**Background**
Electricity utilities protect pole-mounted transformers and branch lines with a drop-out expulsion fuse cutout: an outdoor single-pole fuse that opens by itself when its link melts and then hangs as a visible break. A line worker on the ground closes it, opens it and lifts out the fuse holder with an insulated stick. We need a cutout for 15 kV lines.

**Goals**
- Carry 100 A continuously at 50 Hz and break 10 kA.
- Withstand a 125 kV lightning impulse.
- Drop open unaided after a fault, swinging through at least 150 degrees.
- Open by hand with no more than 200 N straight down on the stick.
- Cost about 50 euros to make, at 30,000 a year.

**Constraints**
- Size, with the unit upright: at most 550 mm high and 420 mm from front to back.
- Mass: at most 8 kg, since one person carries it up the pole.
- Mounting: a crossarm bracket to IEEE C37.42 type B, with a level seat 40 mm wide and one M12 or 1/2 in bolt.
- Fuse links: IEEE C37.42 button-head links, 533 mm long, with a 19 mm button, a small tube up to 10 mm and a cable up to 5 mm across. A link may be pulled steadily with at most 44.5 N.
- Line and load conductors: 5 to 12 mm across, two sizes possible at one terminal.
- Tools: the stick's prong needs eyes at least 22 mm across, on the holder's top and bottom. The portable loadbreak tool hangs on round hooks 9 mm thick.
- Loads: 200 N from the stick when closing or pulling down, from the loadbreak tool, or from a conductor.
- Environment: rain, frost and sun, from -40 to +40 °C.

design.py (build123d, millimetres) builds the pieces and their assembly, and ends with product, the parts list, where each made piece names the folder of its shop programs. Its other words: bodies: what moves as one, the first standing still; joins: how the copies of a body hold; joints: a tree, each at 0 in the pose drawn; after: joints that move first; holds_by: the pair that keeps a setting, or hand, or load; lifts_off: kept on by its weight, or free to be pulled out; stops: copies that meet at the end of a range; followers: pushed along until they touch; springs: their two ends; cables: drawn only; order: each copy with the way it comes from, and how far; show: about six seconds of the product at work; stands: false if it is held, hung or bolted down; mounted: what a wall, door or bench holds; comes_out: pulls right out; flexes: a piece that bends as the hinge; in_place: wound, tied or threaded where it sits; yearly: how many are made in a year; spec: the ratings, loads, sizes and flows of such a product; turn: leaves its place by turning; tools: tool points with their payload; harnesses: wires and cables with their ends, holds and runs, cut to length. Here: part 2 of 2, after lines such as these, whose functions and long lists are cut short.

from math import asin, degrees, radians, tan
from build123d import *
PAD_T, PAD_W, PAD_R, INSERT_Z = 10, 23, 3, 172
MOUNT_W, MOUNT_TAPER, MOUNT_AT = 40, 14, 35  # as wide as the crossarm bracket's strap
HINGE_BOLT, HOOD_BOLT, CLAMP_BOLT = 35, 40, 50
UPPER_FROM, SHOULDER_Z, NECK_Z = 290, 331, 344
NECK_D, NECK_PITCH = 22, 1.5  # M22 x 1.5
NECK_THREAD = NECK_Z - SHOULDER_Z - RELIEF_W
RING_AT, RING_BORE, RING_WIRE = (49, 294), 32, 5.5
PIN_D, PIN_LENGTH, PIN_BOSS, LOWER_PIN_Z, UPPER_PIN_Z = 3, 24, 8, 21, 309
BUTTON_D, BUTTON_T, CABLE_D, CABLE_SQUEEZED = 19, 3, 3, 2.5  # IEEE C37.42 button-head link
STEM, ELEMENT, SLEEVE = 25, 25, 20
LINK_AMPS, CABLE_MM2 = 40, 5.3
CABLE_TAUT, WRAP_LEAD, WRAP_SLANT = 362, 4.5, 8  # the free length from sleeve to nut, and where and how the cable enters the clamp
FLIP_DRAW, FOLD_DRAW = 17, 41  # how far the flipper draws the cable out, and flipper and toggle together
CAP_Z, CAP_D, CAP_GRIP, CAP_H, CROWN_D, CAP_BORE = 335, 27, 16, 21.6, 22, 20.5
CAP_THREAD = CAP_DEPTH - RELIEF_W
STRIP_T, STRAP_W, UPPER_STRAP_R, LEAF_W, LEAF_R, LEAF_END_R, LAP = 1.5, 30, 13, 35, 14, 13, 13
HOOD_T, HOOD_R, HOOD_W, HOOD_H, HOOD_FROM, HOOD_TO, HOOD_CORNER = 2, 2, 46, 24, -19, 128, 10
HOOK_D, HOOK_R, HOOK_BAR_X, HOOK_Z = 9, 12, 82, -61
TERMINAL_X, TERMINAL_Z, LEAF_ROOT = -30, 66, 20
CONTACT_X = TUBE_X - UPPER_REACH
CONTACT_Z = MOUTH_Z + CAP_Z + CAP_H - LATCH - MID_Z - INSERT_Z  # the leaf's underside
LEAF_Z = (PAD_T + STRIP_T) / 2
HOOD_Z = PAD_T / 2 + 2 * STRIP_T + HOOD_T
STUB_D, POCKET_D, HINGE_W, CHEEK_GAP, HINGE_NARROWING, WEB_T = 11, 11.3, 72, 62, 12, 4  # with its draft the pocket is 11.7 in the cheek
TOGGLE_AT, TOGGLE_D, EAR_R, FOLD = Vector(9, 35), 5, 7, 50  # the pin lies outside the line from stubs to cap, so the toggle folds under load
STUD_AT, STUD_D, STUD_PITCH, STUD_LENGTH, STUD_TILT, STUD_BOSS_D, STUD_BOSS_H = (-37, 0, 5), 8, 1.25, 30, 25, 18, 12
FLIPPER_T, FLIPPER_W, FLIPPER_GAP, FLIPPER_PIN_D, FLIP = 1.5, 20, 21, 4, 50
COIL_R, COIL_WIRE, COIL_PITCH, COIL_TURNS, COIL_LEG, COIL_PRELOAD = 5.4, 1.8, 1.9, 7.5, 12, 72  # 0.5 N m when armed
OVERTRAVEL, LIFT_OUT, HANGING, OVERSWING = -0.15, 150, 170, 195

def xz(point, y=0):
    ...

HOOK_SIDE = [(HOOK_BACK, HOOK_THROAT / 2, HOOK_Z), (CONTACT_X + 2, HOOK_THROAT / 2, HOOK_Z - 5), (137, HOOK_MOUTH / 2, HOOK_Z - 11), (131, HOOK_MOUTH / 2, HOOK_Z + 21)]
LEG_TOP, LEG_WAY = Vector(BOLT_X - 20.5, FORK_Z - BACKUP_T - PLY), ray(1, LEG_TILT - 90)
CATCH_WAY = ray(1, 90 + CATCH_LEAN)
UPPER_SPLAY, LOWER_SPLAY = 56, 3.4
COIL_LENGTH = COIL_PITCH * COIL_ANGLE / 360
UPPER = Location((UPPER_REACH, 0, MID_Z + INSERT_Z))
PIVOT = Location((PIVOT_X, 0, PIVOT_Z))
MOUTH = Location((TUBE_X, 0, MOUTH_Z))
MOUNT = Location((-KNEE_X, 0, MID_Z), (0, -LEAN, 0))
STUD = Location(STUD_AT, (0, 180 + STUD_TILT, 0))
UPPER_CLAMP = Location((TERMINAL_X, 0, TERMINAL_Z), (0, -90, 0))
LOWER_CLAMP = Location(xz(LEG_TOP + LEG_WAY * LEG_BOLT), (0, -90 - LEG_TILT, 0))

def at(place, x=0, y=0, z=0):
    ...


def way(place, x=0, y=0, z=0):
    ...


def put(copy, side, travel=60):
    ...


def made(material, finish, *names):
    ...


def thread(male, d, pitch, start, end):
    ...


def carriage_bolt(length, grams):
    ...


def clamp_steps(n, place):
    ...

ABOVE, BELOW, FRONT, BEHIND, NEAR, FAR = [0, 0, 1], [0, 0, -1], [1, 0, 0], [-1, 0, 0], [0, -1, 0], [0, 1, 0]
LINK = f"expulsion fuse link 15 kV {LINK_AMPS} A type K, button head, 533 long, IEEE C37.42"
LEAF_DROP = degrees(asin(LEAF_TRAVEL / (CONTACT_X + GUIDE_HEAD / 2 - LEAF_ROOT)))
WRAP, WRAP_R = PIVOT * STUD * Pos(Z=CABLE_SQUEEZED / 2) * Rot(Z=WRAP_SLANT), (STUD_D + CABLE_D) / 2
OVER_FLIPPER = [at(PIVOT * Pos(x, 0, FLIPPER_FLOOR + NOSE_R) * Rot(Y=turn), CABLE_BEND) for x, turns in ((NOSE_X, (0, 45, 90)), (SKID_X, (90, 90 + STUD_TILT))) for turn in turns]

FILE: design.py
pieces = {
    **made("porcelain", "#a3b0c0 glaze", "Insulator"),
    **made("cement", "grey cement", "End cement", "Pin cement"),
    **made("structural steel S355", "zinc steel", "Mounting pin", "Upper insert", "Lower insert", "Upper bracket", "Hook bar", "Hook rod"),
    **made("mild steel S235", "zinc steel", "Hood", "Lower bracket"),
    **made("copper ETP", "copper", "Upper strap", "Lower strap"),
    **made("phosphor bronze", "silver", "Contact leaf", "Contact fork"),
    **made("stainless steel 304", "stainless steel", "Backup spring", "Guide pin", "Flipper"),
    **made("stainless spring steel 301", "stainless steel", "Backup fork", "Flipper spring"),
    **made("brass CC754S", "brass", "Hinge", "Upper ferrule", "Lower ferrule"),
    **made("brass CC754S", "tin", "Clamp seat"),
    **made("bronze CuAl10", "tin", "Clamp keeper"),
    **made("bronze CuAl10", "silver", "Trunnion"),
    **made("copper ETP", "silver", "Cap"),
    **made("insulation winding", "#8d96a3 paint", "Fuse tube"),  # glass and epoxy
    **made("insulation winding", "#8a4a3a plastic", "Tube liner"),  # arc-quenching polyester fibre and epoxy
    "Hinge bolt": carriage_bolt(HINGE_BOLT, 29),
    "Hood bolt": carriage_bolt(HOOD_BOLT, 31),
    "Clamp bolt": carriage_bolt(CLAMP_BOLT, 36),
    "Washer": {"bought": "ISO7089 M10", "finish": "zinc steel"},
    "Spring washer": {"bought": "spring lock washer M10, DIN 127 B, 10.2 x 18.1 x 2.2", "material": "zinc steel", "finish": "zinc steel", "grams": 2.6},
    "Nut": {"bought": "ISO4032 M10", "finish": "zinc steel"},
    "Arbor bush": {"bought": "sintered bronze bush 4 x 8 x 8", "material": "sintered bronze", "finish": "bronze", "grams": 2},
    # Both pivot rivets are named by their grip and come 1.1 d longer; they are spun over, so that their shanks don't swell and bind
    "Flipper pin": {"bought": f"RIVET {FLIPPER_PIN_D}x{HINGE_W}", "material": "stainless steel 304", "finish": "stainless steel"},
    "Toggle pin": {"bought": f"RIVET {TOGGLE_D}x{PIN_LENGTH}", "material": "stainless steel 304", "finish": "stainless steel"},
    "Cable stud": {"bought": f"ROD M{STUD_D}x{STUD_LENGTH}", "material": "stainless steel 304", "finish": "stainless steel"},
    "Cable nut": {"bought": "flange nut M8, smooth, brass, DIN 6923", "material": "brass", "finish": "brass", "grams": 8, **thread(False, STUD_D, STUD_PITCH, [0, 0, 0], [0, 0, 8])},
    "Ferrule pin": {"bought": "slotted spring pin ISO 8752 3 x 24, stainless", "material": "stainless spring steel 301", "finish": "stainless steel", "grams": 0.8, "flexible": True},
    "Link head": {"bought": LINK, "material": "brass", "finish": "tin", "grams": 18},
    "Link tail": {"bought": LINK, "material": "copper", "finish": "tin", "grams": 4},  # its cable is the harness
}
pieces["Guide pin"]["set"] = True
pieces["Backup fork"]["flexible"] = True
pieces["Cap"] |= thread(False, NECK_D, NECK_PITCH, [0, 0, 0], [0, 0, CAP_THREAD])
pieces["Upper ferrule"] |= thread(True, NECK_D, NECK_PITCH, [0, 0, NECK_Z], [0, 0, NECK_Z - NECK_THREAD])

product = {
    "name": "Porcelain expulsion drop-out fuse cutout",
    "yearly": 30000,
    "pieces": pieces,
    "bodies": {
        "frame": ["Insulator-1"],
        "trunnion": ["Trunnion-1", "Flipper pin-1", "Arbor bush-1", "Arbor bush-2", "Flipper spring-1", "Cable stud-1"],
        "cable nut": ["Cable nut-1"],
        "flipper": ["Flipper-1"],
        "holder": ["Fuse tube-1", "Tube liner-1", "Lower ferrule-1", "Upper ferrule-1", "Ferrule pin-1", "Ferrule pin-2", "Ferrule pin-3", "Toggle pin-1", "Link head-1"],
        "cap": ["Cap-1"],
        "leaf": ["Contact leaf-1", "Guide pin-1"],
        "tail": ["Link tail-1"],
    },
    "joins": [
        # The cement locks into the grooves of porcelain and rods
        *[[fill, other, "glue"] for fill, rod in (("End cement-1", "Upper insert-1"), ("End cement-2", "Lower insert-1"), ("Pin cement-1", "Mounting pin-1"))
          for other in (rod, "Insulator-1")],
        ["Hook rod-1", "Hook bar-1", "weld"],  # MIG, along both sides of the rod
        *[[copy, "Fuse tube-1", "glue"] for copy in ("Tube liner-1", "Lower ferrule-1", "Upper ferrule-1")],  # the tube's own resin bonds it to the liner
        # Ferrule and tube are drilled together once bonded, not each by itself
        ["Ferrule pin-1", "Lower ferrule-1", "press"], ["Ferrule pin-2", "Lower ferrule-1", "press"], ["Ferrule pin-3", "Upper ferrule-1", "press"],
        ["Guide pin-1", "Contact leaf-1", "stake"],
        ["Cable stud-1", "Trunnion-1", "glue"],  # screwed in with thread lock
    ],
    "joints": [
        # The dimple holds the cap only when closed; beyond it the holder falls by its weight, and it lifts off only past 110 degrees
        {"name": "swing", "type": "hinge", "on": "frame", "moves": "trunnion", "at": at(PIVOT), "axis": FAR, "range": [OVERTRAVEL, OVERSWING],
         "lifts_off": True, "holds_by": ["Contact leaf-1", "Cap-1"]},
        # The link's taut cable holds the flipper until the element parts, and the flipper's catch the toggle; the toggle folds during the swing's first 46 degrees, not after it
        {"name": "toggle", "type": "hinge", "on": "trunnion", "moves": "holder", "at": at(PIVOT, *xz(TOGGLE_AT)), "axis": NEAR, "range": [0, FOLD],
         "after": {"blow": FOLD_DRAW, "flip": FLIP, "swing": 90}, "holds_by": "load"},
        {"name": "flip", "type": "hinge", "on": "trunnion", "moves": "flipper", "at": at(PIVOT), "axis": FAR, "range": [0, FLIP],
         "after": {"blow": FLIP_DRAW}, "holds_by": "load"},
        # The element melts apart and the flipper draws the cable out
        {"name": "blow", "type": "slide", "on": "holder", "moves": "tail", "at": at(MOUTH, z=NECK_Z - STEM), "axis": BELOW, "range": [0, 60],
         "comes_out": True, "holds_by": "load"},
        # Cap and cable nut are undone with the holder lifted out
        {"name": "unscrew", "type": "screw", "on": "holder", "moves": "cap", "at": at(MOUTH, z=CAP_Z), "axis": ABOVE, "pitch": NECK_PITCH,
         "range": [0, 360 * (NECK_Z - CAP_Z) / NECK_PITCH], "after": {"swing": 90}, "comes_out": True},
        {"name": "unclamp", "type": "screw", "on": "trunnion", "moves": "cable nut", "at": at(PIVOT * STUD), "axis": way(STUD, z=1), "pitch": STUD_PITCH,
         "range": [0, 360 * (STUD_LENGTH - STUD_BOSS_H - CABLE_SQUEEZED) / STUD_PITCH], "after": {"swing": 90}, "comes_out": True},
        {"name": "leaf", "type": "hinge", "on": "frame", "moves": "leaf", "at": at(UPPER, LEAF_ROOT, 0, LEAF_Z), "axis": FAR, "range": [-1.5, LEAF_DROP],
         "flexes": "Contact leaf-1"},
    ],
    "followers": [{"joint": "leaf", "between": ["Contact leaf-1", "Cap-1"], "toward": 1}],
    "stops": [
        {"joint": "swing", "at": OVERTRAVEL, "between": ["Upper ferrule-1", "Hook bar-1"]},
        {"joint": "swing", "at": OVERSWING, "between": ["Lower ferrule-1", "Lower bracket-1"]},
        *[{"joint": "toggle", "at": end, "between": ["Lower ferrule-1", "Trunnion-1"]} for end in (0, FOLD)],
        {"joint": "flip", "at": 0, "between": ["Flipper-1", "Lower ferrule-1"]},
        {"joint": "flip", "at": FLIP, "between": ["Flipper-1", "Trunnion-1"]},
        {"joint": "leaf", "at": LEAF_DROP, "between": ["Guide pin-1", "Hood-1"]},
    ],
    "springs": [
        {"copy": "Backup spring-1", "from": ["frame", at(UPPER, CONTACT_X, 0, HOOD_Z - HOOD_T)], "to": ["leaf", at(UPPER, CONTACT_X, 0, CONTACT_Z + STRIP_T)]},
        {"copy": "Flipper spring-1", "from": ["trunnion", at(PIVOT * Rot(Y=-UPPER_SPLAY), COIL_LEG, COIL_LENGTH / 2, COIL_R)],
         "to": ["flipper", at(PIVOT * Rot(Y=LOWER_SPLAY), COIL_LEG, -COIL_LENGTH / 2, -COIL_R)]},
    ],
    # The link's own cable is the only wire; the utility puts its line and load conductors in the two clamps
    "harnesses": [{
        "name": "Link cable", "after": "Link tail-1",
        "ends": {"sleeve": {"on": "Link tail-1", "by": "lead", "at": at(MOUTH, z=NECK_Z - STEM - ELEMENT - SLEEVE), "out": BELOW},
                 # No lug: the bare end takes half a turn under the nut and is trimmed to 13; only its entry is drawn
                 "stud": {"on": "Cable stud-1", "by": "screw", "at": at(WRAP, -WRAP_LEAD, WRAP_R), "out": way(WRAP, x=-1), "after": "Cap-1"}},
        # Taut, because it holds the flipper; no clip or tie, because it must fly out when the element melts
        "runs": [["sleeve", CABLE_TAUT, at(MOUTH), *OVER_FLIPPER, "stud"]],
        "cables": [{"kind": f"1x{CABLE_MM2} bare tinned copper flex, grey", "d": CABLE_D, "from": "sleeve", "to": "stud", "cores": [["LOAD", "1", "1", "grey", LINK_AMPS]]}],
    }],
    "order": [
        {"group": "flipper", "steps": [
            {"put": ["Flipper spring-1"]}, put("Arbor bush-1", NEAR), put("Arbor bush-2", FAR), put("Flipper-1", BELOW)]},
        {"group": "trunnion", "steps": [
            {"put": ["Trunnion-1"]}, put("Cable stud-1", way(STUD, z=1))]},
        {"group": "fuse holder", "steps": [
            {"put": ["Tube liner-1"]}, {"put": ["Fuse tube-1"], "in_place": "wound"}, put("Lower ferrule-1", BELOW), put("Upper ferrule-1", ABOVE),
            *[put(f"Ferrule pin-{n}", NEAR) for n in (1, 2, 3)], put("@trunnion", BEHIND), put("Toggle pin-1", NEAR),
            put("@flipper", list(xz(-CATCH_WAY))), put("Flipper pin-1", NEAR, HINGE_W + 10),  # on a slave pin, which the rivet pushes out
            {"put": ["Link head-1", "Link tail-1"], "from": ABOVE, "travel": 160}, put("Cap-1", ABOVE), put("Cable nut-1", way(STUD, z=1))]},
        {"put": ["Insulator-1"]},  # a jig sets inserts and pin to each other, and the cement takes up the porcelain's scatter
        put("Upper insert-1", ABOVE, 90), {"put": ["End cement-1"], "in_place": "poured"},
        put("Lower insert-1", BELOW, 90), {"put": ["End cement-2"], "in_place": "poured"},
        put("Mounting pin-1", BEHIND), {"put": ["Pin cement-1"], "in_place": "poured"},
        *[put(copy, BELOW, 80) for copy in ("Hinge-1", "Lower strap-1", "Contact fork-1", "Backup fork-1")],
        put("Lower bracket-1", list(xz(LEG_WAY))), {"put": ["Hinge bolt-1"], "path": [[0, 0, -36], [0, -60, 0]]},
        put("Spring washer-2", ABOVE), put("Nut-2", ABOVE),  # tightened with the fingers set to a gauge in the pockets
        *clamp_steps(2, LOWER_CLAMP),
        {"group": "hooks", "steps": [{"put": ["Hook bar-1"]}, put("Hook rod-1", BELOW)]},
        put("@hooks", BELOW),  # in the assembly jig until the hood is bolted on
        {"put": ["@fuse holder"], "turn": {"at": at(PIVOT), "axis": FAR, "angle": LIFT_OUT}, "path": [[-2.5, 0, 7], [0, 0, 35], [120, 0, 0]]},
        # The upper contact is lined up on the cap, then bolted
        {"group": "upper contact", "steps": [
            {"put": ["Hood-1"]}, put("Upper strap-1", BEHIND), put("Backup spring-1", BELOW), put("Contact leaf-1", BELOW), put("Guide pin-1", ABOVE)]},
        put("@upper contact", ABOVE), put("Upper bracket-1", FRONT), put("Hood bolt-1", ABOVE),
        put("Spring washer-1", BELOW), put("Nut-1", BELOW),
        *clamp_steps(1, UPPER_CLAMP),
    ],
    "show": [
        {"move": {"blow": FLIP_DRAW, "flip": FLIP}, "seconds": 0.6},  # the link melts
        {"move": {"blow": FOLD_DRAW, "toggle": FOLD, "swing": FOLD - 4}, "seconds": 0.8},  # the toggle folds and the cap sinks
        {"move": {"swing": HANGING, "toggle": 0}, "seconds": 1.4},  # the holder drops out
        {"move": {"blow": 0, "flip": 0}, "seconds": 1.2},  # a new link
        {"move": {"swing": 0}, "seconds": 2},  # closing
    ],
    "stands": False,
    "mounted": ["Mounting pin-1"],
    # The cutout's own ratings: it takes links up to 100 A, with cables up to 5 across
    "spec": {"volts": 15000, "amps": 100, "hz": 50, "ka": 10, "bil_kv": 125, "watts_lost": 12, "use": "outdoor", "celsius": [-40, 40],
             "size": [360, 90, 490], "grams": 7200,
             "loads": [{"on": "Upper ferrule-1", "newtons": 200, "way": BEHIND, "at": at(MOUTH, *xz(RING_AT))},  # the closing stroke
                       {"on": "Upper ferrule-1", "newtons": 200, "way": BELOW, "at": at(MOUTH, *xz(RING_AT))},  # the stick's pull from below
                       {"on": "Hook rod-1", "newtons": 200, "way": BELOW, "at": at(UPPER * Pos(-HOOK_R), *HOOK_SIDE[2])},  # the loadbreak tool
                       {"on": "Upper bracket-1", "newtons": 200, "way": BEHIND, "at": at(UPPER * UPPER_CLAMP)}],  # the conductor's pull
             "mates": [["Mounting pin-1", "lug M12", at(MOUNT, -MOUNT_AT, 0, -PAD_T / 2), way(MOUNT, z=-1)]],
             "swap": {"pull": ABOVE, "grip": "Trunnion-1", "release": "swing", "live": True, "tools": True}},
}
